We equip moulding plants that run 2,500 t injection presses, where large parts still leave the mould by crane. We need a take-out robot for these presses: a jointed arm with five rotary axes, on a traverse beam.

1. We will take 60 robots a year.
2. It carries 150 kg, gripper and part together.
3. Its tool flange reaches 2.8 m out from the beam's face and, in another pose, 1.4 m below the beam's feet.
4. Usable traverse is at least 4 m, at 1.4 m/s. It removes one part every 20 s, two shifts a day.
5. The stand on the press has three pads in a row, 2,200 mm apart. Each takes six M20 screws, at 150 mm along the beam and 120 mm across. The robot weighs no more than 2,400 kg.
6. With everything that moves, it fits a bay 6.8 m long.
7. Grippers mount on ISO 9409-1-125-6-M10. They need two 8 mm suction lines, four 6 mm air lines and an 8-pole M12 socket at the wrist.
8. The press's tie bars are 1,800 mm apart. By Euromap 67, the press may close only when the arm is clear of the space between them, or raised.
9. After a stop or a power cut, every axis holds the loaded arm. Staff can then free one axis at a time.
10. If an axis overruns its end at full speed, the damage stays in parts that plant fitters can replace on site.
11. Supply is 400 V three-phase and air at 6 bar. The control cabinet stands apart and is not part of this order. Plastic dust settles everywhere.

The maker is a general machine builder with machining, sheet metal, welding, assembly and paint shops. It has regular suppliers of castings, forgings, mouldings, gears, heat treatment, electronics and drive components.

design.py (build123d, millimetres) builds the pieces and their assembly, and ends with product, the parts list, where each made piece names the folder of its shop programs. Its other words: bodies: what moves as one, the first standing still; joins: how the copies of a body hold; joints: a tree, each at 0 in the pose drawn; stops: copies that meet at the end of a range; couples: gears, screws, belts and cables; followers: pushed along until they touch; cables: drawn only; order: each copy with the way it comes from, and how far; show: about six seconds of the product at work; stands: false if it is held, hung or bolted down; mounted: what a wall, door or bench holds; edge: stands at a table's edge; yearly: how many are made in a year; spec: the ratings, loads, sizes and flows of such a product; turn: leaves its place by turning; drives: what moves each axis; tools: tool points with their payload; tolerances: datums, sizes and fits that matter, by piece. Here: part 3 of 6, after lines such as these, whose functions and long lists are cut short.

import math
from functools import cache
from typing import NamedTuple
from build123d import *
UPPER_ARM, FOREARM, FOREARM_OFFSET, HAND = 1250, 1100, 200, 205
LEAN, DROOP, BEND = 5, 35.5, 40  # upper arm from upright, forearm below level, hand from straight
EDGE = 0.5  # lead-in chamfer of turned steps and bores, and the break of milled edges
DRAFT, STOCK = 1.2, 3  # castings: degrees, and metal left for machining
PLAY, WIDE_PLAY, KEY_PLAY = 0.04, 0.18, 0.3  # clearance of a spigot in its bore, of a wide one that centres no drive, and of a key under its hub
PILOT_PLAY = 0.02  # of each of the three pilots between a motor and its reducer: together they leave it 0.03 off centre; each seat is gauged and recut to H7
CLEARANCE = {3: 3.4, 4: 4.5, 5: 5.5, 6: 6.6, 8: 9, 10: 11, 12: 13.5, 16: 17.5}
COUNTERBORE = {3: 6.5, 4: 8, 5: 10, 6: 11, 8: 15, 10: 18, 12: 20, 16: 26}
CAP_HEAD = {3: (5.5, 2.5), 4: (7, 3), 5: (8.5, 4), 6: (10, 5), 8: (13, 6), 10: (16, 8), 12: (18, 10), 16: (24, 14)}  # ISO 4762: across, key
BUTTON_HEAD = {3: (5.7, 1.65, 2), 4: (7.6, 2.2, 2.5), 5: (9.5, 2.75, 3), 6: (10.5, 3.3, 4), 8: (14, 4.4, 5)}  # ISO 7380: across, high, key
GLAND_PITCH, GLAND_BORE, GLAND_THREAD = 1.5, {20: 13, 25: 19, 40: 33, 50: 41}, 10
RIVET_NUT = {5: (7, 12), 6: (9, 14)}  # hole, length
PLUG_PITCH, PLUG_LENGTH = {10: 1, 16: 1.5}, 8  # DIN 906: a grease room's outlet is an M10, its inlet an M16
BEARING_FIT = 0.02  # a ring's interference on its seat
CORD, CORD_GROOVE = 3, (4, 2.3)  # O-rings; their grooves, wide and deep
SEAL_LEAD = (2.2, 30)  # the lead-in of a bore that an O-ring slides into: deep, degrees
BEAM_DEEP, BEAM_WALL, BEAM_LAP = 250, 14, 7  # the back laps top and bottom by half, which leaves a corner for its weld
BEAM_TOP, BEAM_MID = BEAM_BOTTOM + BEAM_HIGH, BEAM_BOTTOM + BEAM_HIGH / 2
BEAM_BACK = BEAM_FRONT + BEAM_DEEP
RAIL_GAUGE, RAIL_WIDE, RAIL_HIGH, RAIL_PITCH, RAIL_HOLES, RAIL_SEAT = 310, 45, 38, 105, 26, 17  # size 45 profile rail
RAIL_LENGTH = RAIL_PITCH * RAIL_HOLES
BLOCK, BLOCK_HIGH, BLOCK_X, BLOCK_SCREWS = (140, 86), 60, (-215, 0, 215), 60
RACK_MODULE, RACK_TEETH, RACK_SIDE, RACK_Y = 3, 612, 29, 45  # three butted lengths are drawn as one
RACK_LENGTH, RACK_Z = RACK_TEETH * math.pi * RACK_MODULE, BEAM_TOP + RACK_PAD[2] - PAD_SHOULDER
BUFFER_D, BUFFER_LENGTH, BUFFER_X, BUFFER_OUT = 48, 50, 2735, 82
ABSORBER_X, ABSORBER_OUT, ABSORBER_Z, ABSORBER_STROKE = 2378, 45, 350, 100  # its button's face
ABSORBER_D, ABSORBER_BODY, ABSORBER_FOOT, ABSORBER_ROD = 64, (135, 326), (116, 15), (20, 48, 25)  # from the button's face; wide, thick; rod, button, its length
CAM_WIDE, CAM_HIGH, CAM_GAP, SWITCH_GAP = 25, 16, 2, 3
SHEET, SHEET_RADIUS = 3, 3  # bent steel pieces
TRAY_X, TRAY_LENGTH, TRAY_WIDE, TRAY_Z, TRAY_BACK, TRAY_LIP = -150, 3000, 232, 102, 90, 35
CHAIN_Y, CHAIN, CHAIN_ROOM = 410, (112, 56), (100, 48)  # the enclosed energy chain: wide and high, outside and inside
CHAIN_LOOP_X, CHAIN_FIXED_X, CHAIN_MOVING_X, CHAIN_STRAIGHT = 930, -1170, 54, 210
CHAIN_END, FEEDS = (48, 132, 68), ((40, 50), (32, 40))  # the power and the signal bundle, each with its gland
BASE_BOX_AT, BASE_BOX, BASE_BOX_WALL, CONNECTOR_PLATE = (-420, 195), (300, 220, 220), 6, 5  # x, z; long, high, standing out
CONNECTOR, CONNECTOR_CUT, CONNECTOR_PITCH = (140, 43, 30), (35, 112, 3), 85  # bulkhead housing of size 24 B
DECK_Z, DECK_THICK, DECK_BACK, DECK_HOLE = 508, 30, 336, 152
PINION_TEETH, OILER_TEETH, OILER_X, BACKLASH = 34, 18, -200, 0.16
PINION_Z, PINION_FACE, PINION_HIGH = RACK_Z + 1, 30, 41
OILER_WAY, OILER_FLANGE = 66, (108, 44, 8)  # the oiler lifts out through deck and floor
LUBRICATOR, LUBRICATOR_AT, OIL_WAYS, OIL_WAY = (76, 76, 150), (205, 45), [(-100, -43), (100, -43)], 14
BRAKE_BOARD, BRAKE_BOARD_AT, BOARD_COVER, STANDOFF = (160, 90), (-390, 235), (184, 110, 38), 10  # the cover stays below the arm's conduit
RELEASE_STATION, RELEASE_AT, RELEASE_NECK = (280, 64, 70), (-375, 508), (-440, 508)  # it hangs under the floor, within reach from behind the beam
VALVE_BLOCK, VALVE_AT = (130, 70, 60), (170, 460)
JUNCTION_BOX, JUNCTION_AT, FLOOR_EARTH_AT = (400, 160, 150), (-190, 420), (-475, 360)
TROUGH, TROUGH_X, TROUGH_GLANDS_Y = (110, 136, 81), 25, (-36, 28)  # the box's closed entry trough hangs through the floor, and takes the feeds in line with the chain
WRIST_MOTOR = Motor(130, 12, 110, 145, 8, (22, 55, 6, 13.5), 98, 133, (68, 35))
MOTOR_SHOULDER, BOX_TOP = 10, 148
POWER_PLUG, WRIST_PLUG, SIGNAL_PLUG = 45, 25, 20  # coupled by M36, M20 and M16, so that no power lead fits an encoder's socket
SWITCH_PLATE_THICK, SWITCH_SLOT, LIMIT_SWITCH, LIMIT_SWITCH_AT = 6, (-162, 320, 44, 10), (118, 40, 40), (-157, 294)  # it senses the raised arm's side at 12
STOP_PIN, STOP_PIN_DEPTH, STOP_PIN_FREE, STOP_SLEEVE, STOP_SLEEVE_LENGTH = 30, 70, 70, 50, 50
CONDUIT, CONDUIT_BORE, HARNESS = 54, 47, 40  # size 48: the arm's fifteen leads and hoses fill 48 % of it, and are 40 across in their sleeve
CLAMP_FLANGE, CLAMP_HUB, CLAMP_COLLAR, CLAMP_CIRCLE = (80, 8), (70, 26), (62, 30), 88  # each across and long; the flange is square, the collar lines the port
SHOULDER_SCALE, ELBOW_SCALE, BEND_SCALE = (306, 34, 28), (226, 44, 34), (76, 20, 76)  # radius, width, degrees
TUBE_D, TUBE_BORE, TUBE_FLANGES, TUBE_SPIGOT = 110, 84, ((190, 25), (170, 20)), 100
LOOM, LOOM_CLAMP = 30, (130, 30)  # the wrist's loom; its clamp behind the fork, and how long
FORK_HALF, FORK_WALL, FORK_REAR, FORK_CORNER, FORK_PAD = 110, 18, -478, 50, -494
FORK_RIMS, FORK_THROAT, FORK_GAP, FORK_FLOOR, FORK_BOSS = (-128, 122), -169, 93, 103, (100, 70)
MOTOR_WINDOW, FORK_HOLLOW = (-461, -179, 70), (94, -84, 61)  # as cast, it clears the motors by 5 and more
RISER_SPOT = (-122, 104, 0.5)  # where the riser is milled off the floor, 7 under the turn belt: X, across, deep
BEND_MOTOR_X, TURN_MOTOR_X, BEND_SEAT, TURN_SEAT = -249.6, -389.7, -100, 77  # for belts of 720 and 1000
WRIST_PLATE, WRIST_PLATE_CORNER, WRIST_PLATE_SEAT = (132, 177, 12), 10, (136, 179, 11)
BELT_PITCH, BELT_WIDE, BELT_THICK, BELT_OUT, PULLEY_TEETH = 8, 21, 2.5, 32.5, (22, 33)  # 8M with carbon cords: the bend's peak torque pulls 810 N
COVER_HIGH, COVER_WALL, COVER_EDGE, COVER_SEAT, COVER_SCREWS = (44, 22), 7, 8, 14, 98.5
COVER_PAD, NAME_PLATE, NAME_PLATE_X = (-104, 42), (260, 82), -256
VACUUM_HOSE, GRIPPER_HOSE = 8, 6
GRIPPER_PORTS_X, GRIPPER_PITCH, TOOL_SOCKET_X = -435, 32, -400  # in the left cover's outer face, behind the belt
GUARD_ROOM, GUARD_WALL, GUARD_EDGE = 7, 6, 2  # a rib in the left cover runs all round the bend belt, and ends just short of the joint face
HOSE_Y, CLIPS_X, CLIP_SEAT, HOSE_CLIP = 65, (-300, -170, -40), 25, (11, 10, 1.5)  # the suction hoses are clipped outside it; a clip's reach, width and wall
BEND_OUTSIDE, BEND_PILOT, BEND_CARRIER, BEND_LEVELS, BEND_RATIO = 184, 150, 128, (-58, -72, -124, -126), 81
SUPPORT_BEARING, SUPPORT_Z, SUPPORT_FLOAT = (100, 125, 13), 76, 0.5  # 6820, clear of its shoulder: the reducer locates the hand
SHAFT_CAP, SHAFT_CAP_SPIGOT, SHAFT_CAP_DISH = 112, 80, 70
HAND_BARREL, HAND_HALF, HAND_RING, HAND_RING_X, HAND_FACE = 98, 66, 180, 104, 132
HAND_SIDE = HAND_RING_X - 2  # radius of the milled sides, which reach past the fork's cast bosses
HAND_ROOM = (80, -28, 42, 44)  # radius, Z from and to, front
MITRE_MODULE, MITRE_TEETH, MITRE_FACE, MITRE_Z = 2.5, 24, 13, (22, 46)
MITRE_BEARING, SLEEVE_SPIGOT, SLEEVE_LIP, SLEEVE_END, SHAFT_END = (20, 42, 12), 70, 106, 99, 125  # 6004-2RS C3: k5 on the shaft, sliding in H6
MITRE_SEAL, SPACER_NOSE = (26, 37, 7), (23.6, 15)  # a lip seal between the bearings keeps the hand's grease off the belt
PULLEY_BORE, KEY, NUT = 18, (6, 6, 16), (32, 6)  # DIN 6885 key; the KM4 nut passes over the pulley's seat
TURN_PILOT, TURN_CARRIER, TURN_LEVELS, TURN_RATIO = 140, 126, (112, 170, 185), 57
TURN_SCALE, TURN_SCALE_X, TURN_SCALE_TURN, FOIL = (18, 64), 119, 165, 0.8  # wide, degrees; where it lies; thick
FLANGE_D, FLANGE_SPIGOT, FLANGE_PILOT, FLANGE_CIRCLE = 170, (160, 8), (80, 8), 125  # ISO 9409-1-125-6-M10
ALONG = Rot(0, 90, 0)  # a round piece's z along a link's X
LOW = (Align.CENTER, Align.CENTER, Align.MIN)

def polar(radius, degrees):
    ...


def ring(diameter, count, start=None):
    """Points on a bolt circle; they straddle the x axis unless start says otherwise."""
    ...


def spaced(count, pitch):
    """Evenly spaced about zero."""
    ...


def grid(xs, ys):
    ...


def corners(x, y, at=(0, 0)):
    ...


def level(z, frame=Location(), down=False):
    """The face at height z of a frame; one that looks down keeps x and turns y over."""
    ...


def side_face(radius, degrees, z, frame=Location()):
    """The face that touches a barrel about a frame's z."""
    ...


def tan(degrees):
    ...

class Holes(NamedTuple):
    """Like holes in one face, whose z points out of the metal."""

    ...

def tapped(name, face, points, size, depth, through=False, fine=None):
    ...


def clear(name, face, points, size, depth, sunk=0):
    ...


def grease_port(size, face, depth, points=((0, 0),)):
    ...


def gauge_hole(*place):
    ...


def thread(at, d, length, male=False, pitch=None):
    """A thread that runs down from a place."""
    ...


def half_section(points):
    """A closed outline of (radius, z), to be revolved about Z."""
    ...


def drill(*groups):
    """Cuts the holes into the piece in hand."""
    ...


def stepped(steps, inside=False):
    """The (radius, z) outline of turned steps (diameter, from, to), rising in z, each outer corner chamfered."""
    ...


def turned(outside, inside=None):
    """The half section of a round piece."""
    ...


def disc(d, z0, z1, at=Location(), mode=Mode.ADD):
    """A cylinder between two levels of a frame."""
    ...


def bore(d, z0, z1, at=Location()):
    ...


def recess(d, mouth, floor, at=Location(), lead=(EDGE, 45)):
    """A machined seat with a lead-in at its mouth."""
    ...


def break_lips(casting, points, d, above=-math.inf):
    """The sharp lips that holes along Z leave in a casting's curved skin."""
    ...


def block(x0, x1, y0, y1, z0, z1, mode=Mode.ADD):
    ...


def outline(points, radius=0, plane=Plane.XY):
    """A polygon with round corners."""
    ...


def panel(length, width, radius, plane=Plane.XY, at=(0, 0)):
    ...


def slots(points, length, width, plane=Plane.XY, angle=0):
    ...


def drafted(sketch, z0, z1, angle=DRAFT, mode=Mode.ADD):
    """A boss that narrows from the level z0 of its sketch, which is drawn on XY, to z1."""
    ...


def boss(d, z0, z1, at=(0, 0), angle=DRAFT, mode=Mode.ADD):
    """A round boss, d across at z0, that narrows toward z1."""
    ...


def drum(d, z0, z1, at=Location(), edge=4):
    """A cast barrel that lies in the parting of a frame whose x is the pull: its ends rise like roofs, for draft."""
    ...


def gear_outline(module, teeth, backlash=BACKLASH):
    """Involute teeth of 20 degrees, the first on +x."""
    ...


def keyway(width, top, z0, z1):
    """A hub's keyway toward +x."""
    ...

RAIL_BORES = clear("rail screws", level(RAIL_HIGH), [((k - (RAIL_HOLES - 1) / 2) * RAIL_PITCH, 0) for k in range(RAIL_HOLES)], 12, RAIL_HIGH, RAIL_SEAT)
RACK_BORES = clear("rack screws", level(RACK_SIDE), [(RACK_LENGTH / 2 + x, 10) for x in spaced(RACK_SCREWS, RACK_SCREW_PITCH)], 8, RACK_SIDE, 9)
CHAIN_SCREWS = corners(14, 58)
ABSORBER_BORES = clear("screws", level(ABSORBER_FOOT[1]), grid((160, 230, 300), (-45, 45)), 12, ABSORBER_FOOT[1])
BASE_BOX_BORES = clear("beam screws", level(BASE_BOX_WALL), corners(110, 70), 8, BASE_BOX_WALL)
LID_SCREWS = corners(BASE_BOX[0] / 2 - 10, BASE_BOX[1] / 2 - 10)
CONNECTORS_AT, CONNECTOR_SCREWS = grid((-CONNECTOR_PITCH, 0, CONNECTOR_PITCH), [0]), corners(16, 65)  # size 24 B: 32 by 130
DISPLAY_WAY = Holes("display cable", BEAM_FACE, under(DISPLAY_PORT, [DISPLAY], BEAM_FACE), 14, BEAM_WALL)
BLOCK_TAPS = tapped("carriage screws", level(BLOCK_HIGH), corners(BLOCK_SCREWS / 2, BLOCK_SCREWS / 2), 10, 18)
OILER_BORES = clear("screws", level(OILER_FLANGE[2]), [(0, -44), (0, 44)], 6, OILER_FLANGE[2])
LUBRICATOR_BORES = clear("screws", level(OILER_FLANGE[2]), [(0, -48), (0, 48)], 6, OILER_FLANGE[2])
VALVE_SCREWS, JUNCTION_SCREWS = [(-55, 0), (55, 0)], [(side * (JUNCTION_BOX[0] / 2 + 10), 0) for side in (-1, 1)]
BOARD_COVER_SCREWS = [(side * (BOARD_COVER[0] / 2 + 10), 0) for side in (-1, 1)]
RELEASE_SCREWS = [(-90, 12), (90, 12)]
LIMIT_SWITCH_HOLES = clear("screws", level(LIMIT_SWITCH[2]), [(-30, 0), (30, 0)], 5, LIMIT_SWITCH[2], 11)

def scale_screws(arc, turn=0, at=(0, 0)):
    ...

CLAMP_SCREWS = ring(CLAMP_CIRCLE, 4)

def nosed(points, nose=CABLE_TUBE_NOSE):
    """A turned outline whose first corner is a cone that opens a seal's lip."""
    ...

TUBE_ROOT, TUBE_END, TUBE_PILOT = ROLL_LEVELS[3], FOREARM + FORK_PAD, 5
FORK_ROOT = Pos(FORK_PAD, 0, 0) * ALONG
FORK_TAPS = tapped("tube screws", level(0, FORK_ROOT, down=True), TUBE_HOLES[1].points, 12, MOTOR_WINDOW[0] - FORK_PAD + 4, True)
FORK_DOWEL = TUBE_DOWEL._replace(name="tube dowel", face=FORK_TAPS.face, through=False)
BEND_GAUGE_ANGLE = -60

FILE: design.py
FORK_GAUGE = gauge_hole(FORK_BOSS[0] + 0.5, BEND_GAUGE_ANGLE, 82)
WRIST_PLATE_SCREWS = corners(48, 78)
WRIST_MOTOR_SEATS = [level(BEND_SEAT, Pos(BEND_MOTOR_X, 0), down=True), level(TURN_SEAT, Pos(TURN_MOTOR_X, 0))]
WRIST_PLATE_TAPS = [tapped("motor plate screws", seat, WRIST_PLATE_SCREWS, 8, 16, True) for seat in WRIST_MOTOR_SEATS]
BEND_CASE_TAPS = tapped("reducer screws", level(BEND_SEAT, down=True), ring(167, 12), 8, 17)
FORK_FIXTURE_HOLES = [  # for the studs that clamp the casting, with room for their nuts under the motor plates' seats
    Holes("fixture holes", face, grid((-410, -230), (-80, 80)), d, depth, through=d < 10)
    for face in (level(BEND_SEAT - STOCK, down=True), level(TURN_SEAT + STOCK)) for d, depth in ((CLEARANCE[6], 19), (14, 9))]
COVER_POINTS = grid((-420, -290, -150), (-COVER_SCREWS, COVER_SCREWS)) + [polar(COVER_SCREWS + 1, a) for a in (-100, -50, 50, 100)]
COVER_TAPS = [tapped("cover screws", level(z, down=z < 0), COVER_POINTS, 5, 13) for z in FORK_RIMS]


def fork_outline(inset=0, rear=FORK_REAR):
    """The fork seen from the side."""
    half = FORK_HALF - inset
    with BuildSketch() as sketch:
        with BuildLine():
            Polyline((0, half), (rear + inset, half), (rear + inset, -half), (0, -half))
            ThreePointArc((0, -half), (half, 0), (0, half))
        make_face()
        fillet(sketch.vertices().group_by(Axis.X)[0], FORK_CORNER - inset)
    return sketch.sketch


@cache
def fork_skin():
    """The fork as cast, with the gap between its arms still shut; the parting is z = 0."""
    with BuildPart() as skin:
        for rim, floor in zip(FORK_RIMS, (BEND_SEAT - STOCK, FORK_FLOOR)):
            side = math.copysign(1, rim)
            drafted(fork_outline(), 0, rim + side * STOCK)
            drafted(fork_outline(FORK_WALL - 1), rim + side * STOCK, floor, 2, Mode.SUBTRACT)
        drafted(panel(MOTOR_WINDOW[1] - MOTOR_WINDOW[0], 2 * (FORK_HALF - FORK_WALL), 14, at=(sum(MOTOR_WINDOW[:2]) / 2, 0)), FORK_RIMS[1] + STOCK, TURN_SEAT + STOCK, 2, Mode.SUBTRACT)
        drum(TUBE_FLANGES[1][0] + 2, -2, 24, FORK_ROOT)
    return skin.part


@cache
def fork_rooms():
    """The two cores: the motors' room, and the gap between the arms with both bores."""
    x0, x1, half = MOTOR_WINDOW
    with BuildPart() as motors:
        extrude(panel(x1 - x0, 2 * half, 8, level(-150), ((x0 + x1) / 2, 0)), amount=300)
        extrude(panel(x1 - x0 - 2, 2 * FORK_HOLLOW[0], 34, level(FORK_HOLLOW[1]), ((x0 + x1) / 2, 0)), amount=FORK_HOLLOW[2] - FORK_HOLLOW[1])
        disc(TUBE_SPIGOT - 2 * STOCK, -30, 50, FORK_ROOT)
    with BuildPart() as gap:
        extrude(panel(400, 2 * FORK_GAP, 14, Plane.XZ, (FORK_THROAT + 200, 0)), amount=FORK_HALF + 30, both=True)
        for side in (-1, 1):
            boss(2 * FORK_BOSS[0] + 1, side * (FORK_GAP + 1), side * FORK_BOSS[1], angle=2, mode=Mode.SUBTRACT)
        disc(BEND_PILOT - 2 * STOCK, -150, 0)
        disc(SUPPORT_BEARING[1] - 2 * STOCK, 0, 150)
    return motors.part, gap.part


def make_fork():
    with BuildPart() as fork:
        add(fork_skin())
        add(fork_rooms(), mode=Mode.SUBTRACT)
        for rim in FORK_RIMS:
            block(-600, 200, -150, 150, rim, 1.5 * rim, Mode.SUBTRACT)
        for seat in WRIST_MOTOR_SEATS:
            extrude(panel(*WRIST_PLATE_SEAT, seat), amount=60, mode=Mode.SUBTRACT)
        bore(BEND_OUTSIDE + 2, FORK_RIMS[0], BEND_SEAT)
        recess(BEND_PILOT, BEND_SEAT, -FORK_BOSS[1] + 1)
        recess(SUPPORT_BEARING[1] - BEARING_FIT, FORK_FLOOR, SUPPORT_Z - SUPPORT_FLOAT)
        bore(200, -10, 0, FORK_ROOT)
        recess(TUBE_SPIGOT, 0, TUBE_PILOT + 1, FORK_ROOT)
        bore(RISER_SPOT[1], FORK_FLOOR - RISER_SPOT[2], FORK_RIMS[1], Pos(RISER_SPOT[0], 0))
        drill(FORK_TAPS, FORK_DOWEL, *WRIST_PLATE_TAPS, BEND_CASE_TAPS, *COVER_TAPS, FORK_GAUGE, *FORK_FIXTURE_HOLES)
    return fork.part


COVER_INSET, COVER_STOCK = 2.7, 2  # the fork's draft, up to its rims; metal on the joint face
SHAFT_CAP_SCREWS = ring(96, 4)

RIGHT_COVER_TAPS = [tapped("cap screws", level(COVER_HIGH[1]), SHAFT_CAP_SCREWS, 4, COVER_WALL, True), tapped("scale screws", level(COVER_HIGH[1]), scale_screws(BEND_SCALE), 4, COVER_WALL, True)]


AIR_ANGLES = (-20, 6)
AIR_OUTLETS = [tapped("air fitting", side_face(FORK_HALF - COVER_INSET, turn, COVER_HIGH[0] / 2), [(0, 0)], VACUUM_HOSE + 4, FORK_WALL - 1, True) for turn in AIR_ANGLES]
GRIPPER_OUTLETS = tapped("gripper fittings", level(COVER_HIGH[0]), grid([GRIPPER_PORTS_X], spaced(4, GRIPPER_PITCH)), GRIPPER_HOSE + 4, COVER_WALL, True)
TOOL_SOCKET = tapped("tool socket", level(COVER_HIGH[0]), [(TOOL_SOCKET_X, 0)], 16, COVER_WALL, True, GLAND_PITCH)
CLIP_TAPS = tapped("hose clip screws", level(CLIP_SEAT, down=True), grid(CLIPS_X, spaced(2, 2 * (HOSE_Y + HOSE_CLIP[0]))), 4, 8)


def cover_holes(high):
    return clear("screws", level(high), COVER_POINTS, 5, high, high - COVER_SEAT)


def cover_pad(inset):
    """The raised part of the right cover, over the motors."""
    return panel(COVER_PAD[0] - FORK_REAR - 2 * inset + 10, 2 * (FORK_HALF - inset), FORK_CORNER - inset + 4, at=((COVER_PAD[0] + FORK_REAR + 10) / 2, 0))


@cache
def cover_skin(high, pad=0):
    """A side cover's outside, as cast; its joint face lies on z = 0."""
    with BuildPart() as skin:
        drafted(fork_outline(COVER_INSET - 0.1), -COVER_STOCK, high, 2)
        fillet(skin.edges().group_by(Axis.Z)[-1], COVER_EDGE)
        if pad:
            drafted(cover_pad(COVER_INSET + 2.5), high - COVER_EDGE - 2, pad, 14)
            fillet(skin.edges().group_by(Axis.Z)[-1], COVER_EDGE)
    return skin.part


@cache
def cover_room(high, pad=0):
    with BuildPart() as room:
        drafted(fork_outline(FORK_WALL), -COVER_STOCK, high - COVER_WALL, 2)
        if pad:
            drafted(cover_pad(FORK_WALL + 3), high - COVER_WALL - 1, pad - COVER_WALL, 14)
    return room.part


def left_cover_room():
    """Less the belt's guard and the bosses of the hose clips."""
    ceiling, inner = COVER_HIGH[0] - COVER_WALL, BELT_THICK + GUARD_ROOM
    with BuildPart() as guard:
        drafted(belt_loop(BEND_MOTOR_X, inner + GUARD_WALL), ceiling + 1, GUARD_EDGE)
        drafted(belt_loop(BEND_MOTOR_X, inner), GUARD_EDGE, ceiling + 1, mode=Mode.SUBTRACT)
        for at in CLIP_TAPS.points:
            boss(15, ceiling + 1, CLIP_SEAT, at, 3)
    return cover_room(COVER_HIGH[0]) - guard.part


def make_left_cover():
    with BuildPart() as cover:
        add(cover_skin(COVER_HIGH[0]))
        add(left_cover_room(), mode=Mode.SUBTRACT)
        split(bisect_by=Plane.XY, keep=Keep.TOP)
        chamfer(cover.faces().sort_by(Axis.Z)[0].outer_wire().edges(), EDGE)
        drill(cover_holes(COVER_HIGH[0]), *AIR_OUTLETS, GRIPPER_OUTLETS, TOOL_SOCKET, CLIP_TAPS)
        break_lips(cover, COVER_POINTS, COUNTERBORE[5], COVER_SEAT + EDGE)
    return cover.part


def make_right_cover():
    with BuildPart() as cover:
        add(cover_skin(COVER_HIGH[1], COVER_PAD[1]))
        add(cover_room(COVER_HIGH[1], COVER_PAD[1]), mode=Mode.SUBTRACT)
        split(bisect_by=Plane.XY, keep=Keep.TOP)
        chamfer(cover.faces().sort_by(Axis.Z)[0].outer_wire().edges(), EDGE)
        recess(SHAFT_CAP_SPIGOT, COVER_HIGH[1], 0)
        drill(cover_holes(COVER_PAD[1]), *RIGHT_COVER_TAPS)
        break_lips(cover, sorted(COVER_POINTS)[2:], COUNTERBORE[5], COVER_SEAT + EDGE)  # those of the rear pair, in the corners of the pad, are only scraped
    return cover.part


SHAFT_CAP_STEPS = [(SHAFT_CAP_SPIGOT - 0.2, -9, 0), (SHAFT_CAP, 0, 6)]
SHAFT_CAP_BORE = [(0, -9, -6), (SHAFT_CAP_DISH, -6, 6)]
SHAFT_CAP_HOLES = clear("screws", level(6), SHAFT_CAP_SCREWS, 4, 6, 3)


def make_shaft_cap():
    with BuildPart() as cap:
        revolve(turned(SHAFT_CAP_STEPS, SHAFT_CAP_BORE), Axis.Z)
        drill(SHAFT_CAP_HOLES)
    return cap.part


WRIST_PLATE_SLOT = (CLEARANCE[8] + 3, CLEARANCE[8])
WRIST_MOTOR_TAPS = tapped("motor screws", level(0, down=True), ring(WRIST_MOTOR.circle, 4), WRIST_MOTOR.screw, WRIST_PLATE[2], True)


def make_wrist_motor_plate():
    with BuildPart() as plate:
        extrude(panel(*WRIST_PLATE[:2], WRIST_PLATE_CORNER), amount=WRIST_PLATE[2])
        extrude(slots(WRIST_PLATE_SCREWS, *WRIST_PLATE_SLOT), amount=WRIST_PLATE[2], mode=Mode.SUBTRACT)  # to tension the belt
        recess(WRIST_MOTOR.pilot, 0, WRIST_PLATE[2])
        drill(WRIST_MOTOR_TAPS)
    return plate.part


END_DISC, COUNTERSINK = (30, 5), 13.4  # for ISO 10642 M6


def make_end_disc():
    d, thick = END_DISC
    with BuildPart() as washer:
        revolve(half_section(stepped([(d, 0, thick)]) + [(COUNTERSINK / 2, thick), (CLEARANCE[6] / 2, thick - (COUNTERSINK - CLEARANCE[6]) / 2), (CLEARANCE[6] / 2, 0)]), Axis.Z)
    return washer.part


# ======================================================================== hand

SLEEVE_SCREWS = ring(85, 6)
SLEEVE_TAPS = [tapped("sleeve screws", level(HAND_HALF, frame), SLEEVE_SCREWS, 6, 15) for frame in (Location(), ALONG)]
BEND_CARRIER_TAPS = tapped("reducer screws", level(BEND_LEVELS[0], down=True), ring(96, 12), 10, 18)
TURN_CASE_TAPS = tapped("reducer screws", level(HAND_FACE, ALONG), ring(161, 12), 8, 19)
HAND_PLUGS = [grease_port(size, side_face(HAND_BARREL, angle, 8), HAND_BARREL - HAND_ROOM[0]) for size, angle in ((16, 180), (10, 110))]
HAND_GAUGES = [gauge_hole(HAND_BARREL - 1, BEND_GAUGE_ANGLE - BEND, 45), gauge_hole(HAND_RING / 2, 0, TURN_SCALE_X, ALONG)]
HOSE_GUIDE_HOLES = tapped("hose guide", side_face(HAND_BARREL, -135, 0), [(-20, 0), (20, 0)], 6, 10)  # for the clip of the tool's hoses
SLEEVE_WAY, SLEEVE_SEAT_END = SLEEVE_LIP + 2, 40


@cache
def hand_skin():
    """The tilting body's outside, as cast; the parting is z = 0."""
    r, ring_r = HAND_BARREL, HAND_RING / 2
    with BuildSketch() as side:
        Circle(r)
        Polygon((10, r - 1), (10, 1 - r), (HAND_RING_X + 4, 2 - ring_r), (HAND_RING_X + 4, ring_r - 2), align=None)
    with BuildPart() as skin:
        for z in (-HAND_HALF - STOCK, HAND_HALF + STOCK):
            drafted(side.sketch, 0, z, 1.5)
        blend = half_section([(0, -120), (130, -120), (130, 20), (ring_r - 2, HAND_RING_X + 2), (0, HAND_RING_X + 2)])
        add(Solid.revolve(blend.face(), 360, Axis.Z).moved(ALONG), mode=Mode.INTERSECT)
        drum(HAND_RING, HAND_RING_X, HAND_FACE + 2, ALONG)
    return skin.part


@cache
def hand_room():
    radius, z0, z1, front = HAND_ROOM
    with BuildPart() as room:
        disc(2 * radius, z0, z1)
        fillet(room.edges().filter_by(GeomType.CIRCLE), 8)
        block(front, 200, -100, 100, -100, 100, Mode.SUBTRACT)
        for frame in (Location(), ALONG):
            disc(SLEEVE_SPIGOT - 2 * STOCK, 10, HAND_HALF + 34, frame)
        disc(SLEEVE_WAY - 2 * STOCK, HAND_HALF + STOCK, HAND_FACE, ALONG)
        disc(TURN_PILOT - 2 * STOCK, TURN_LEVELS[0] + 1, HAND_FACE + 34, ALONG)
        disc(78, -38, 0)  # room for the mitre gear
    return room.part


def make_hand():
    with BuildPart() as hand:
        add(hand_skin())
        add(hand_room(), mode=Mode.SUBTRACT)
        for side in (-1, 1):
            bore(2 * HAND_SIDE, side * HAND_HALF, side * (HAND_HALF + 10))
        recess(BEND_CARRIER, -HAND_HALF, BEND_LEVELS[0])
        bore(HAND_RING + 10, HAND_FACE, HAND_FACE + 10, ALONG)
        recess(TURN_PILOT, HAND_FACE, TURN_LEVELS[0] - 2, ALONG, SEAL_LEAD)
        bore(SLEEVE_WAY, HAND_HALF, HAND_FACE, ALONG)
        for frame in (Location(), ALONG):
            recess(SLEEVE_SPIGOT, HAND_HALF, SLEEVE_SEAT_END, frame, SEAL_LEAD)
        drill(*SLEEVE_TAPS, BEND_CARRIER_TAPS, TURN_CASE_TAPS, *HAND_PLUGS, *HAND_GAUGES, HOSE_GUIDE_HOLES)
    return hand.part


TURN_TICKS = [(angle, 6 if angle % 10 else 11) for angle in range(-30, 31, 2)]


def make_turn_scale():
    wide, span = TURN_SCALE
    r = HAND_RING / 2
    with BuildPart() as strip:
        revolve(half_section([(r, -wide / 2), (r + FOIL, -wide / 2), (r + FOIL, wide / 2), (r, wide / 2)]).rotate(Axis.Z, -span / 2), Axis.Z, span)
        add([Solid.make_box(0.6, 0.3, length).moved(Rot(0, 0, angle) * Pos(r + FOIL - 0.3, -0.15, wide / 2 - 1 - length)) for angle, length in TURN_TICKS], mode=Mode.SUBTRACT)
    return strip.part


SLEEVE_FOOT, SLEEVE_GROOVE = MITRE_Z[1], (53, SLEEVE_SPIGOT - 2 * CORD_GROOVE[1])
MITRE_BEARINGS = (SLEEVE_FOOT, SLEEVE_END - MITRE_BEARING[2])
SLEEVE_STEPS = [(SLEEVE_SPIGOT - PLAY, SLEEVE_FOOT, HAND_HALF), (SUPPORT_BEARING[0] + BEARING_FIT, HAND_HALF, SUPPORT_Z + SUPPORT_BEARING[2]), (SLEEVE_LIP, SUPPORT_Z + SUPPORT_BEARING[2], SLEEVE_END)]
SLEEVE_SEAT, SLEEVE_SHOULDER = MITRE_BEARING[1] + 0.01, SLEEVE_FOOT + MITRE_BEARING[2]
SEAL_BACK, SLEEVE_RELIEF = SLEEVE_SHOULDER + MITRE_SEAL[2] + 3, MITRE_BEARINGS[1] - 3  # the grease presses the seal against its shoulder
SLEEVE_BORE = [(SLEEVE_SEAT, SLEEVE_FOOT, SLEEVE_SHOULDER), (MITRE_SEAL[1], SLEEVE_SHOULDER, SEAL_BACK), (32, SEAL_BACK, SLEEVE_RELIEF),
               (MITRE_SEAL[1], SLEEVE_RELIEF, MITRE_BEARINGS[1]), (SLEEVE_SEAT, MITRE_BEARINGS[1], SLEEVE_END)]
SLEEVE_HOLES = clear("screws", level(SLEEVE_END), SLEEVE_SCREWS, 6, SLEEVE_END - HAND_HALF, 6.5)


def make_bearing_sleeve():
    with BuildPart() as sleeve:
        revolve(turned(SLEEVE_STEPS, SLEEVE_BORE), Axis.Z)
        z, d = SLEEVE_GROOVE
        revolve(half_section([(d / 2, z), (d, z), (d, z + CORD_GROOVE[0]), (d / 2, z + CORD_GROOVE[0])]), Axis.Z, mode=Mode.SUBTRACT)
        drill(SLEEVE_HOLES)
    return sleeve.part


SPACER_LENGTH = MITRE_BEARINGS[1] - SLEEVE_SHOULDER
SPACER_STEPS, SPACER_BORE = [(MITRE_SEAL[0], 0, SPACER_LENGTH)], [(20.2, 0, SPACER_LENGTH)]


def make_bearing_spacer():
    """Hardened and ground, as the track of the lip seal, which its nose opens."""
    with BuildPart() as spacer:
        revolve(half_section(nosed(stepped(SPACER_STEPS), SPACER_NOSE) + stepped(SPACER_BORE, True)[::-1]), Axis.Z)
    return spacer.part


NUT_END = SLEEVE_END + NUT[1]
SHAFT_STEPS = [(26, MITRE_Z[0] - 4, MITRE_Z[0]), (MITRE_BEARING[0], MITRE_Z[0], NUT_END - 0.5), (PULLEY_BORE - 0.4, NUT_END - 0.5, NUT_END + 1.5), (PULLEY_BORE - 0.02, NUT_END + 1.5, SHAFT_END)]
SHAFT_THREAD = (SLEEVE_END - 1, NUT_END - 0.5)  # M20 x 1
SHAFT_KEYS = [(MITRE_Z[0] + 13, MITRE_BEARING[0] / 2 - 3.5), (SHAFT_END - 9.5, PULLEY_BORE / 2 - 3.5)]  # middle, floor from the axis
SHAFT_TAP = tapped("end screw", level(SHAFT_END), [(0, 0)], 6, 13)


def key_place(z, floor):
    return Location(Plane((floor, 0, z), x_dir=(0, 0, 1), z_dir=(1, 0, 0)))


def make_mitre_shaft():
    with BuildPart() as shaft:
        revolve(turned(SHAFT_STEPS), Axis.Z)
        for z, floor in SHAFT_KEYS:
            extrude(slots([(0, 0)], KEY[2], KEY[0], Plane(key_place(z, floor))), amount=10, mode=Mode.SUBTRACT)
        drill(SHAFT_TAP)
    return shaft.part


FLANGE_STEPS = [(FLANGE_D, TURN_LEVELS[2] - 5, HAND - FLANGE_SPIGOT[1]), (FLANGE_SPIGOT[0], HAND - FLANGE_SPIGOT[1], HAND)]
FLANGE_BORE = [(TURN_CARRIER, TURN_LEVELS[2] - 5, TURN_LEVELS[2]), (50, TURN_LEVELS[2], HAND - FLANGE_PILOT[1]), (FLANGE_PILOT[0], HAND - FLANGE_PILOT[1], HAND)]
CARRIER_RING = ring(100, 12)
# The pilot centres the flange on the carrier. The first of the twelve places takes a dowel, which only clocks it: its slot is radial.
CARRIER_DOWEL = Holes("flange dowel", level(TURN_LEVELS[2]), CARRIER_RING[:1], 8, 16, "reamed", False)
DOWEL_SLOT, DOWEL_SLOT_ANGLE = (CARRIER_DOWEL.d + 2, CARRIER_DOWEL.d + PLAY), 180 / len(CARRIER_RING)  # long, wide
FLANGE_HOLES = [
    clear("carrier screws", level(HAND), CARRIER_RING[1:], 8, HAND - TURN_LEVELS[2], 9)._replace(edge=EDGE),
    tapped("tool screws", level(HAND), ring(FLANGE_CIRCLE, 6), 10, 13)._replace(edge=EDGE),
    Holes("tool dowel", level(HAND), [(FLANGE_CIRCLE / 2, 0)], 10, 12, "reamed", False, edge=EDGE),
    gauge_hole(FLANGE_D / 2, 0, TURN_LEVELS[2] + 3),
]


def make_tool_flange():
    with BuildPart() as flange:
        revolve(turned(FLANGE_STEPS, FLANGE_BORE), Axis.Z)
        extrude(slots(CARRIER_DOWEL.points, *DOWEL_SLOT, CARRIER_DOWEL.face, DOWEL_SLOT_ANGLE), amount=HAND - TURN_LEVELS[2], mode=Mode.SUBTRACT)
        drill(*FLANGE_HOLES)
    return flange.part


# ======================================================================== bought parts


def make_screw(standard, size, length):
    with BuildPart() as screw:
        shank = [(0, -length), (size * 0.45, -length), (size / 2, size * 0.05 - length)]
        if standard == "ISO7380":
            across, high, key = BUTTON_HEAD[size]
            head = [(size / 2, 0), (across / 2, 0), (across / 2, high * 0.2), (across * 0.41, high * 0.68), (across * 0.28, high), (0, high)]
        elif standard == "ISO10642":
            high, key = 0, 4
            head = [(size / 2, (size - COUNTERSINK) / 2), (COUNTERSINK / 2, 0), (0, 0)]
        else:
            (across, key), high = CAP_HEAD[size], size
            head = [(size / 2, 0), (across / 2, 0), (across / 2, high * 0.9), (across * 0.44, high), (0, high)]
        revolve(half_section(shank + head), Axis.Z)
        with BuildSketch(level(high)):
            RegularPolygon(key / 2, 6, major_radius=False)
        extrude(amount=-size * 0.45, mode=Mode.SUBTRACT)
    return screw.part


def make_round(outside, inside=None):
    with BuildPart() as piece:
        revolve(turned(outside, inside), Axis.Z)
    return piece.part


def make_dowel(d, length):
    return make_round([(d, 0, length)])


def make_o_ring(ring_bore, cord=CORD):
    with BuildPart() as o_ring:
        Torus((ring_bore + cord) / 2, cord / 2)
    return o_ring.part


def make_bearing_ring(bearing, outer):
    bore_d, outside, wide = bearing
    parting = bore_d + (outside - bore_d) * 0.32
    return make_round([(outside, 0, wide)], [(parting + 0.2, 0, wide)]) if outer else make_round([(parting, 0, wide)], [(bore_d, 0, wide)])


def make_lip_seal(shaft, outside, wide):
    """Its lip looks toward +z."""
    with BuildPart() as seal:
        revolve(half_section([(shaft / 2 + 1, 0), (outside / 2 - EDGE, 0), (outside / 2 + 0.15, EDGE), (outside / 2 + 0.15, wide), (outside / 2 - 2, wide), (outside / 2 - 2, 2), (shaft / 2 + 2, 2), (shaft / 2 + 2, wide - 1), (shaft / 2 - 0.3, wide - 2)]), Axis.Z)
    return seal.part


def make_grease_plug(size):
    """Its taper is drawn straight."""
    with BuildPart() as plug:
        disc(size, -PLUG_LENGTH, 0)
        with BuildSketch():
            RegularPolygon(size / 4, 6, major_radius=False)
        extrude(amount=-4, mode=Mode.SUBTRACT)
    return plug.part


def make_post(size, length, across):
    """A hexagon spacer, its stud below and its tapped hole above."""
    with BuildPart() as post:
        with BuildSketch():
            RegularPolygon(across / 2, 6, major_radius=False)
        extrude(amount=length)
        disc(size, -1.5 * size, 0)
        bore(size, length - 2.2 * size, length)
    return post.part


def post_threads(size, length):
    return [thread(Location(), size, 1.5 * size, True), thread(Pos(0, 0, length), size, 2.2 * size)]


def make_buffer():
    with BuildPart() as buffer:
        disc(BUFFER_D, 0, BUFFER_LENGTH)
        fillet(buffer.edges().sort_by(Axis.Z)[-1], 10)
        disc(12, -20, 0)
    return buffer.part


def make_stop_sleeve():
    with BuildPart() as sleeve:
        disc(STOP_SLEEVE, 0, STOP_SLEEVE_LENGTH)
        fillet(sleeve.edges().sort_by(Axis.Z)[-1], 4)
        bore(STOP_PIN - 0.6, 0, STOP_SLEEVE_LENGTH)
    return sleeve.part


ABSORBER_AXIS, PISTON = Pos(0, 0, ABSORBER_OUT) * ALONG, (40, 150, 170)  # across, from and to


def make_absorber_body():
    """Its oil, orifices and return spring are left out."""
    (x0, x1), (wide, thick) = ABSORBER_BODY, ABSORBER_FOOT
    with BuildPart() as body:
        extrude(panel(x1 - x0, wide, 6, at=((x0 + x1) / 2, 0)), amount=thick)
        block(x0, x1, -25, 25, 0, ABSORBER_OUT)
        disc(ABSORBER_D, x0, x1, ABSORBER_AXIS)
        bore(ABSORBER_ROD[0] + 0.1, x0, x1 - 10, ABSORBER_AXIS)
        bore(PISTON[0] + 0.1, PISTON[1], PISTON[2] + ABSORBER_STROKE, ABSORBER_AXIS)
        drill(ABSORBER_BORES)
    return body.part


def make_absorber_rod():
    d, button, long = ABSORBER_ROD
    with BuildPart() as rod:
        add(make_round([(button, 0, long), (d, long, PISTON[1]), PISTON]).moved(ABSORBER_AXIS))
    return rod.part


def make_rivet_nut(size):
    """Flush with the sheet at z = 0; the collar that setting raises behind the sheet is left off."""
    hole, length = RIVET_NUT[size]
    return make_round([(hole, -length, 0)], [(size, -length, -SHEET), (size + 0.3, -SHEET, 0)])


SWITCH_NUT = (24, 4)  # across, thick


def make_nut(size, across, thick):
    with BuildPart() as nut:
        with BuildSketch():
            RegularPolygon(across / 2, 6, major_radius=False)
        extrude(amount=thick)
        bore(size, 0, thick)
    return nut.part


LUG_THICK, LUG_LENGTH, LUG_BARREL = 1.2, 22, 8


def make_earth_lug():
    with BuildPart() as lug:
        extrude(slots([(4, 0)], 20, 12), amount=LUG_THICK)
        disc(LUG_BARREL, 10, LUG_LENGTH, Pos(0, 0, LUG_BARREL / 2 + 0.2) * ALONG)
        bore(6.4, 0, LUG_THICK)
    return lug.part


def make_display_grommet():
    d = DISPLAY_WAY.d
    return make_round([(d + 2, -BEAM_WALL - 2, -BEAM_WALL), (d, -BEAM_WALL, 0), (d + 5, 0, 2)], [(10, -BEAM_WALL - 2, 2)])


def make_loom_clamp():
    return make_round([(TUBE_BORE + 2, 0, LOOM_CLAMP[1])], [(LOOM + 0.5, 0, LOOM_CLAMP[1])])


def make_grommet(wall, way_d, hole):
    """With the conduit's own diameter inside, it clamps the conduit."""
    return make_round([(hole + 4, -wall - 2, -wall), (hole, -wall, 0), (hole + 14, 0, 5)], [(way_d + 0.5, -wall - 2, 5)])


CLAMP_BORES = clear("screws", level(CLAMP_FLANGE[1]), CLAMP_SCREWS, 5, CLAMP_FLANGE[1])
CLAMP_TOP = CLAMP_FLANGE[1] + CLAMP_HUB[1]


def make_conduit_clamp():
    """It is bolted to one face, so the wall may be of any thickness. The ribs that lock into the conduit's grooves are left out."""
    (flange, thick), (collar, long) = CLAMP_FLANGE, CLAMP_COLLAR
    with BuildPart() as clamp:
        extrude(panel(flange, flange, 9), thick)
        revolve(turned([(collar, -long, 0), (CLAMP_HUB[0], 0, CLAMP_TOP)]), Axis.Z)
        bore(CONDUIT + 0.5, -long, CLAMP_TOP)
        drill(CLAMP_BORES)
    return clamp.part


def make_gland(size):
    with BuildPart() as gland:
        disc(size, -GLAND_THREAD, 2)
        with BuildSketch(level(2)):
            RegularPolygon(size / 2 + 2, 6, major_radius=False)
        extrude(amount=14)
        revolve(turned([(size + 2, 16, 24)]), Axis.Z)
        bore(GLAND_BORE[size], -GLAND_THREAD, 24)
    return gland.part


WASHER = {6: (6.4, 18, 1.6), 8: (8.4, 24, 2)}  # ISO 7093: bore, outside, thick
HARD_WASHER = {8: (8.4, 16, 1.6), 12: (13, 24, 2.5)}  # ISO 7089, 300 HV: on slots and on cast aluminium


def make_washer(bore_d, outside, thick):
    with BuildPart() as washer:
        disc(outside, 0, thick)
        bore(bore_d, 0, thick)
    return washer.part


def rail_outline(grow=0):
    w, h = RAIL_WIDE / 2 + grow, RAIL_HIGH + grow
    right = [(w, 0), (w, 11), (w - 5, 16), (w - 5, 22), (w, 27), (w, h - 3), (w - 3, h)]
    return outline(right + [(-y, z) for y, z in right[::-1]], plane=Plane.YZ)


def make_rail():
    with BuildPart() as rail:
        extrude(rail_outline(), amount=RAIL_LENGTH / 2, both=True)
        drill(RAIL_BORES)
    return rail.part


def make_guide_block():
    length, wide = BLOCK
    with BuildPart() as guide:
        block(-50, 50, -wide / 2, wide / 2, 9, BLOCK_HIGH)
        block(-length / 2, length / 2, 1 - wide / 2, wide / 2 - 1, 10, BLOCK_HIGH - 2)
        for side in (-1, 1):  # wipers and grease nipples
            block(side * length / 2, side * (length / 2 + 8), 4 - wide / 2, wide / 2 - 4, 10, BLOCK_HIGH - 6)
        disc(10, -length / 2 - 20, length / 2 + 20, Pos(0, 0, 47) * ALONG)
        extrude(rail_outline(0.05), amount=length, both=True, mode=Mode.SUBTRACT)
        for at in BLOCK_TAPS.mouths():
            bore(BLOCK_TAPS.d, -BLOCK_TAPS.depth, 0, at)
    return guide.part


def make_rack():
    pitch, lean = math.pi * RACK_MODULE, tan(20) * RACK_MODULE
    half, line = pitch / 4 - 0.05, RACK_SIDE - RACK_MODULE
    root = line - 1.25 * RACK_MODULE
    tooth = [(-half - 1.25 * lean, root), (-half + lean, RACK_SIDE), (half - lean, RACK_SIDE), (half + 1.25 * lean, root)]
    teeth = [((k + 0.5) * pitch + x, y) for k in range(RACK_TEETH) for x, y in tooth]
    with BuildPart() as rack:
        extrude(Face(Wire.make_polygon([(0, 0), (0, root), *teeth, (RACK_LENGTH, root), (RACK_LENGTH, 0)])), amount=RACK_SIDE, dir=(0, 0, 1))
        drill(RACK_BORES)
    return rack.part


def make_oiler_wheel():
    with BuildPart() as wheel:
        extrude(gear_outline(RACK_MODULE, OILER_TEETH, 0.4), amount=RACK_SIDE - 6, dir=(0, 0, 1))
        bore(12.1, 0, RACK_SIDE)
    return wheel.part


OILER_Z = PINION_Z + 4
OILER_DROP, OIL_LINE = DECK_Z + SHEET - OILER_Z, 4
OILER_INLET = OILER_DROP + OILER_FLANGE[2] + 12


def make_oiler_axle():
    """Oil runs down its bore and out into the felt."""
    face = RACK_SIDE - 6
    with BuildPart() as axle:
        revolve(turned([(20, -3, -0.1), (12, -0.1, face + 0.1), (20, face + 0.1, OILER_DROP + 1), (10, OILER_DROP + 1, OILER_INLET)]), Axis.Z)
        extrude(slots([(0, 0)], *OILER_FLANGE[:2], level(OILER_DROP), 90), amount=OILER_FLANGE[2])
        bore(OIL_LINE, face / 2 - 2, OILER_INLET)
        bore(2, -10, 10, Pos(0, 0, face / 2) * ALONG)
        drill(OILER_BORES._replace(face=level(OILER_DROP + OILER_FLANGE[2])))
    return axle.part


OIL_OUTLETS = [(9 * k, -LUBRICATOR[1] / 2, 30) for k in range(-3, 4)]


def make_lubricator():
    long, wide, high = LUBRICATOR
    with BuildPart() as pump:
        extrude(panel(long, wide + 36, 8), amount=OILER_FLANGE[2])
        extrude(panel(long, wide, 6), amount=60)
        disc(long - 6, 60, high)
        fillet(pump.edges().sort_by(Axis.Z)[-1], 10)
        drill(LUBRICATOR_BORES)
    return pump.part


CHAIN_AXIS = CHAIN[1] / 2
CHAIN_ENDS = [Pos(CHAIN_FIXED_X, CHAIN_Y, TRAY_Z + SHEET), Pos(CHAIN_MOVING_X, CHAIN_Y, DECK_Z - CHAIN_END[2])]
CHAIN_END_TAPS = [tapped("screws", level(z, down=not z), CHAIN_SCREWS, 6, 12) for z in (0, CHAIN_END[2])]
CHAIN_RADIUS = (DECK_Z - CHAIN_END[2] - TRAY_Z - SHEET) / 2
CHAIN_BEND = Pos(CHAIN_LOOP_X, CHAIN_Y, TRAY_Z + SHEET + CHAIN_AXIS + CHAIN_RADIUS)


def make_chain_end():
    with BuildPart() as bracket:
        extrude(panel(*CHAIN_END[:2], 4), amount=CHAIN_END[2])
        extrude(panel(*CHAIN_ROOM, 3, Plane.YZ, (0, CHAIN_AXIS)), amount=CHAIN_END[0], both=True, mode=Mode.SUBTRACT)
        for holes in CHAIN_END_TAPS:
            tap_plain(holes)
    return bracket.part


def make_energy_chain():
    """Its bend, about the origin, with as much of each run as never gets shorter; the bend travels half as far as the carriage."""
    with BuildPart() as chain:
        for (wide, high), mode in ((CHAIN, Mode.ADD), (CHAIN_ROOM, Mode.SUBTRACT)):
            with BuildSketch(Plane.XZ):
                for r, how in ((CHAIN_RADIUS + high / 2, Mode.ADD), (CHAIN_RADIUS - high / 2, Mode.SUBTRACT)):
                    with Locations((-CHAIN_RADIUS, 0)):
                        SlotCenterToCenter(2 * CHAIN_RADIUS, 2 * r, mode=how)
                split(bisect_by=Plane.YZ.offset(-CHAIN_STRAIGHT))
            extrude(amount=wide / 2, both=True, mode=mode)
    return chain.part


JUNCTION_BORES = clear("screws", level(12), JUNCTION_SCREWS, 5, 12)
TROUGH_END = Plane((TROUGH_X + TROUGH[0] / 2, 0, CHAIN_AXIS - CHAIN_END[2] - SHEET), x_dir=(0, 1, 0), z_dir=(1, 0, 0))
TROUGH_GLAND_HOLES = [tapped("feed gland", TROUGH_END, [(y, 0)], size, BASE_BOX_WALL, True, GLAND_PITCH) for y, (_, size) in zip(TROUGH_GLANDS_Y, FEEDS)]


def make_junction_box():
    """Shut all round; a partition keeps the motors' terminals from the signals', down to the floor of the trough."""
    (long, wide, high), (along, across, deep) = JUNCTION_BOX, TROUGH
    with BuildPart() as box:
        extrude(panel(long, wide, 8), amount=high)
        extrude(panel(along, across, 7, at=(TROUGH_X, 0)), amount=-deep)
        extrude(panel(long - 4, wide - 4, 6, level(2)), amount=high - 4, mode=Mode.SUBTRACT)
        extrude(panel(along - 2 * BASE_BOX_WALL, across - 6, 3, level(2), (TROUGH_X, 0)), amount=1 - deep, mode=Mode.SUBTRACT)
        for side in (-1, 1):
            extrude(slots([(side * long / 2, 0)], 40, 24), amount=12)
            block(-long / 2 + 20, long / 2 - 20, side * 56, side * (wide / 2 - 1), 50, 120)  # a row of terminals
        block(-long / 2, long / 2, -1, 1, 0, high)
        block(TROUGH_X - along / 2, TROUGH_X + along / 2, -1, 1, -deep, 0)
        drill(JUNCTION_BORES, *TROUGH_GLAND_HOLES)
    return box.part


BOARD_COVER_BORES = clear("screws", level(12), BOARD_COVER_SCREWS, 5, 12)


def make_board_cover():
    """It shuts the brake board in on the hood's floor; its gasket and glands are left out."""
    long, wide, high = BOARD_COVER
    with BuildPart() as cover:
        extrude(panel(long, wide, 8), amount=high)
        extrude(slots([(-long / 2, 0), (long / 2, 0)], 40, 24), amount=12)
        extrude(panel(long - 6, wide - 6, 5), amount=high - 3, mode=Mode.SUBTRACT)
        drill(BOARD_COVER_BORES)
    return cover.part


STOP_BUTTON, STOP_BUTTON_NECK = (40, 34), (22, 14)  # its mushroom, across and high; its thread, across and long
RELEASE_TAPS = tapped("screws", Plane.XY, RELEASE_SCREWS, 6, 12)
RELEASE_FRONT = Plane(Pos(0, RELEASE_STATION[1] / 2, -RELEASE_STATION[2] / 2) * Rot(-90, 0, 0))
RELEASE_STOP_HOLE = tapped("stop button", RELEASE_FRONT, [(108, 0)], STOP_BUTTON_NECK[0], STOP_BUTTON_NECK[1] + 4, fine=GLAND_PITCH)


def make_release_station():
    """It hangs from z = 0; six buttons in their shrouds, a key and a stop button look toward +y."""
    long, wide, high = RELEASE_STATION
    *buttons, key = [RELEASE_FRONT.location * Pos(x - 30, 0) for x in spaced(7, 30)]
    with BuildPart() as station:
        extrude(panel(long, wide, 6), amount=-high)
        disc(20, 0, 16, Pos(RELEASE_NECK[0] - RELEASE_AT[0], RELEASE_NECK[1] - RELEASE_AT[1]))
        for at in (*buttons, key):
            disc(26, 0, 12, at)
        for at in buttons:
            bore(20, 5, 12, at)
        with Locations(key):
            Box(2, 20, 34, align=LOW)
        tap_plain(RELEASE_TAPS)
        tap_plain(RELEASE_STOP_HOLE)
    return station.part


def make_stop_button():
    """Drawn in one piece, released."""
    (d, high), (neck, long) = STOP_BUTTON, STOP_BUTTON_NECK
    with BuildPart() as button:
        revolve(turned([(neck, -long, 0), (30, 0, 14), (neck, 14, high - 12), (d, high - 12, high)]), Axis.Z)
    return button.part


AIR_FITTING_LENGTH = 18


def make_air_fitting(hose):
    with BuildPart() as fitting:
        disc(hose + 4, -AIR_FITTING_LENGTH, 1)
        with BuildSketch(level(1)):
            RegularPolygon(hose / 2 + 4, 6, major_radius=False)
        extrude(amount=9)
        disc(hose + 5, 10, 16)
        bore(hose + 0.2, -AIR_FITTING_LENGTH, 16)
    return fitting.part


HOSE_CLIP_AXIS = VACUUM_HOSE / 2 + HOSE_CLIP[2]


def make_hose_clip():
    """Its screw stands at the origin, and its hose runs along x."""
    reach, wide, wall = HOSE_CLIP
    eye = Pos(0, reach, HOSE_CLIP_AXIS) * ALONG
    with BuildPart() as clip:
        block(-wide / 2, wide / 2, -wide / 2, reach + wall, 0, wall)
        disc(VACUUM_HOSE + 2 * wall - 0.2, -wide / 2, wide / 2, eye)
        bore(VACUUM_HOSE + 0.2, -wide, wide, eye)
        bore(CLEARANCE[4], 0, wall)
    return clip.part

def make_tool_socket():
    with BuildPart() as socket:
        disc(TOOL_SOCKET.d, -AIR_FITTING_LENGTH, 1)
        with BuildSketch(level(1)):
            RegularPolygon(9.5, 6, major_radius=False)
        extrude(amount=5)
        disc(15, 6, 16)
        bore(12, 8, 16)
    return socket.part


LID_TAPS = tapped("lid screws", level(BASE_BOX[2]), LID_SCREWS, 6, 16)
FEED_GLANDS = tapped("feed glands", Plane((BASE_BOX[0] / 2, 0, 0), x_dir=(0, 0, 1), z_dir=(1, 0, 0)),
                     [(CHAIN_Y - BEAM_BACK + side * 30, TRAY_Z + SHEET + CHAIN_AXIS - BASE_BOX_AT[1]) for side in (-1, 1)], 0, BASE_BOX_WALL, True, GLAND_PITCH)
FEED_GLAND_HOLES = [FEED_GLANDS._replace(points=[at], d=size) for at, (_, size) in zip(FEED_GLANDS.points, FEEDS)]
BASE_STOP_HOLE = tapped("stop button", side_face(BASE_BOX[0] / 2, 180, BASE_BOX[2] - 60), [(0, 0)], STOP_BUTTON_NECK[0], BASE_BOX_WALL, True, GLAND_PITCH)


def make_base_box():
    """Open toward the connectors; a window in its floor takes in the beam's earth screw and the display's gland."""
    (long, high, out), wall = BASE_BOX, BASE_BOX_WALL
    with BuildPart() as box:
        extrude(panel(long, high, 6), amount=out)
        extrude(panel(long - 2 * wall, high - 2 * wall, 4, level(wall)), amount=out, mode=Mode.SUBTRACT)
        extrude(panel(150, 80, 10), amount=wall, mode=Mode.SUBTRACT)
        for at in LID_SCREWS:
            disc(18, out - 30, out, Pos(*at))
        drill(BASE_BOX_BORES, *FEED_GLAND_HOLES, BASE_STOP_HOLE)
        tap_plain(LID_TAPS)
    return box.part


CONNECTOR_BORES, INSERT_DEPTH = clear("screws", level(5), CONNECTOR_SCREWS, 4, 5), 16
MODULE_Y = [14.6 * (k - 2.5) for k in range(6)]  # a frame of size 24 B takes six modules


def make_connector(*modules):
    """Each module is given by its contacts: across, how many in a row, how many rows."""
    long, wide, high = CONNECTOR
    with BuildPart() as housing:
        extrude(panel(wide, long, 4), amount=5)
        extrude(panel(wide - 2, long - 20, 4), amount=high)
        extrude(panel(wide - 9, long - 27, 2, level(12)), amount=high, mode=Mode.SUBTRACT)
        for y, (d, count, rows) in zip(MODULE_Y, modules):
            with Locations((0, y, 12)), GridLocations(28 / count, 6, count, rows):
                Cylinder(d / 2, 12, align=LOW)
        extrude(panel(CONNECTOR_CUT[0] - 2, CONNECTOR_CUT[1] - 2, 3), amount=-INSERT_DEPTH)
        drill(CONNECTOR_BORES)
    return housing.part


MODULE_70A, MODULE_40A, MODULE_SIGNAL, MODULE_AIR = (6, 2, 1), (4, 3, 1), (1.6, 6, 2), (10, 2, 1)
HOME_SWITCH_LENGTH, SWITCH_Z = 92, BEAM_TOP + CAM_HIGH + SWITCH_GAP


def make_home_switch():
    return make_round([(18, 0, HOME_SWITCH_LENGTH - 14), (12, HOME_SWITCH_LENGTH - 14, HOME_SWITCH_LENGTH)])


def make_limit_switch():
    with BuildPart() as switch:
        extrude(panel(*LIMIT_SWITCH[:2], 4), amount=LIMIT_SWITCH[2])
        disc(20, 0, LIMIT_SWITCH[0] / 2 + 22, Pos(0, 0, LIMIT_SWITCH[2] / 2) * ALONG)
        drill(LIMIT_SWITCH_HOLES)
    return switch.part


VALVE_BORES = clear("screws", level(12), VALVE_SCREWS, 5, 12)
VALVE_PORTS = [(-33, 0, VACUUM_HOSE), (-11, 0, VACUUM_HOSE), *[(x, y, GRIPPER_HOSE) for x, y in grid((11, 33), (-15, 15))]]  # two ejectors, and both sides of two valves


def make_valve_block():
    long, wide, high = VALVE_BLOCK
    with BuildPart() as valves:
        Box(long, wide, 12, align=LOW)
        for x in {x for x, *_ in VALVE_PORTS}:
            block(x - 10, x + 10, -wide / 2, wide / 2, 0, high)
        for x, y, hose in VALVE_PORTS:
            disc(hose + 4, 0, high + 10, Pos(x, y))
        disc(15, -58, -40, Pos(0, -20, 45) * ALONG)  # the plug of solenoids and vacuum switches
        drill(VALVE_BORES)
    return valves.part


def octagon(across, diagonal):
    with BuildSketch() as sketch:
        Rectangle(across, across)
        Rectangle(diagonal, diagonal, 45, mode=Mode.INTERSECT)
    return sketch.sketch


def motor_holes(m):
    return clear("screws", level(m.flange), ring(m.circle, 4), m.screw, m.flange)


def motor_sockets(m):
    """Place and size of the power and the encoder socket."""
    if m.box:
        return [(Pos(0, BOX_TOP, sum(m.box) / 2 + 8) * Rot(-90, 0, 0), POWER_PLUG), (Pos(-22, BOX_TOP, m.box[0] + 24) * Rot(-90, 0, 0), SIGNAL_PLUG)]
    return [(Pos(0, side * 50, m.length), d) for side, d in ((1, WRIST_PLUG), (-1, SIGNAL_PLUG))]


def add_sockets(m):
    for at, d in motor_sockets(m):
        disc(0.8 * d, -1, 0.4 * d, at)


def socket_threads(m):
    return [thread(at * Pos(0, 0, 0.4 * d), 0.8 * d, 0.4 * d, True, 1) for at, d in motor_sockets(m)]


def add_heads(size, face, points):
    """The heads of a bought unit's own screws."""
    across, key = CAP_HEAD[size]
    for at in points:
        disc(across, -1, size, face.location * Pos(*at))
    with BuildSketch(face.offset(size)) as sockets:
        with Locations(*points):
            RegularPolygon(key / 2, 6, major_radius=False)
    extrude(sockets.sketch, amount=-size / 2, mode=Mode.SUBTRACT)


def make_motor_stator(m):
    """Windings, bearings and shaft seal are left out."""
    flat, reach = m.side / 2 - 5, m.circle - CAP_HEAD[m.screw][0] - 6
    with BuildPart() as stator:
        with BuildSketch():
            Rectangle(m.side, m.side)
            Circle(m.circle / 2 + 1.35 * m.screw, mode=Mode.INTERSECT)
        extrude(amount=m.flange)
        extrude(octagon(2 * flat, reach), amount=m.stator)
        revolve(turned([(m.pilot - PILOT_PLAY, -4, 1)]), Axis.Z)
        for turn in range(4):  # two cooling grooves a side
            with Locations(*[Rot(0, 0, 90 * turn) * Pos(flat, y, m.flange + 14) for y in (-m.side / 7, m.side / 7)]):
                Box(6, m.side / 18, m.stator - m.flange - 28, align=LOW, mode=Mode.SUBTRACT)
        if m.box:
            extrude(panel(100, BOX_TOP - flat + 4, 4, level(m.box[0]), (0, (BOX_TOP + flat - 4) / 2)), amount=m.stator - m.box[0])
            extrude(panel(100, BOX_TOP - flat - 6, 4, level(m.box[0]), (0, (BOX_TOP + flat + 6) / 2)), amount=m.box[1] - m.box[0])
            lid, long = Plane((0, BOX_TOP, sum(m.box) / 2), x_dir=(1, 0, 0), z_dir=(0, 1, 0)), m.box[1] - m.box[0]
            extrude(panel(104, long + 4, 5, lid), amount=-7)
            add_heads(4, lid, corners(44, long / 2 - 6))
            for z in (m.box[0] - 24, m.box[0] - 110)[: 1 + (m.box[0] > 150)]:  # lifting bosses
                disc(36, flat - 4, flat + 16, Pos(0, 0, z) * Rot(-90, 0, 0))
            add_sockets(m)
        bore(m.shaft[0] + 6.1, -4, m.stator)
        bore(m.side * 0.55 + 1, m.flange + 14, m.stator - 10)
        drill(motor_holes(m))
    return stator.part


def make_motor_brake(m):
    """The rear housing, with the spring-applied brake."""
    with BuildPart() as brake:
        with BuildSketch(level(m.stator)):
            RectangleRounded(m.side - 4, m.side - 4, 12)
            with Locations(*ring(m.circle + 14, 4)):
                Circle(CAP_HEAD[m.screw][0] / 2 + 10, mode=Mode.SUBTRACT)
        extrude(amount=m.length - m.stator)
        bore(m.shaft[0] + 6.1, m.stator, m.length)
        bore(m.side * 0.6 + 1, m.stator + 7.7, m.stator + 16.3)
        if m.box:
            add_heads(8, level(m.length), ring(m.circle - 40, 4))
        else:
            add_sockets(m)
    return brake.part


def make_motor_encoder(m):
    d, long = m.encoder
    with BuildPart() as encoder:
        disc(d, m.length, m.length + long)
        fillet(encoder.edges().sort_by(Axis.Z)[-1], d / 9)
        if m.box:
            disc(d + 26, m.length, m.length + 5)
            add_heads(5, level(m.length + 5), ring(d + 14, 4, 0))
        bore(d - 12, m.length, m.length + 18)
    return encoder.part


def add_key(d, width, top, z0, z1):
    block(d / 2 - 3, top, -width / 2, width / 2, z0, z1)


def make_motor_rotor(m):
    """Shaft with its key, magnets, brake disc and code disc."""
    d, long, width, top = m.shaft
    steps = [(d, -long, -MOTOR_SHOULDER), (d + 6, -MOTOR_SHOULDER, m.flange + 15), (m.side * 0.55, m.flange + 15, m.stator - 11), (d + 6, m.stator - 11, m.stator + 8),
             (m.side * 0.6, m.stator + 8, m.stator + 16), (d + 6, m.stator + 16, m.length + 8), (m.encoder[0] - 18, m.length + 8, m.length + 10)]
    with BuildPart() as rotor:
        revolve(turned(steps), Axis.Z)
        add_key(d, width, top, 2 - long, -MOTOR_SHOULDER - 6)
        bore(6, -long, 16 - long)
    return rotor.part


def make_plug(d):
    """An angled circular plug: coupling nut on z = 0, cable out along +x."""
    with BuildPart() as plug:
        revolve(turned([(1.2 * d, 0, 0.6 * d), (d, 0.6 * d, 1.7 * d)]), Axis.Z)
        revolve(turned([(1.04 * d, -0.55 * d, 0.9 * d), (1.15 * d, 0.9 * d, 1.2 * d), (0.8 * d, 1.2 * d, 1.45 * d)]).moved(Pos(0, 0, 1.7 * d) * ALONG), Axis((0, 0, 1.7 * d), (1, 0, 0)))
        bore(0.8 * d, 0, 0.45 * d)
    return plug.part


def tap_plain(holes):
    for at in holes.mouths():
        bore(holes.d, -holes.depth, 0, at)


def make_input_shaft(outside, motor, mouth):
    """A reducer's hollow input, keyed for the motor whose flange is on z = mouth."""
    d, long, width, top = motor.shaft
    with BuildPart() as shaft:
        revolve(turned(outside), Axis.Z)
        bore(d, mouth - long - 2, mouth)
        keyway(width, top, mouth - long - 2, mouth)
    return shaft.part
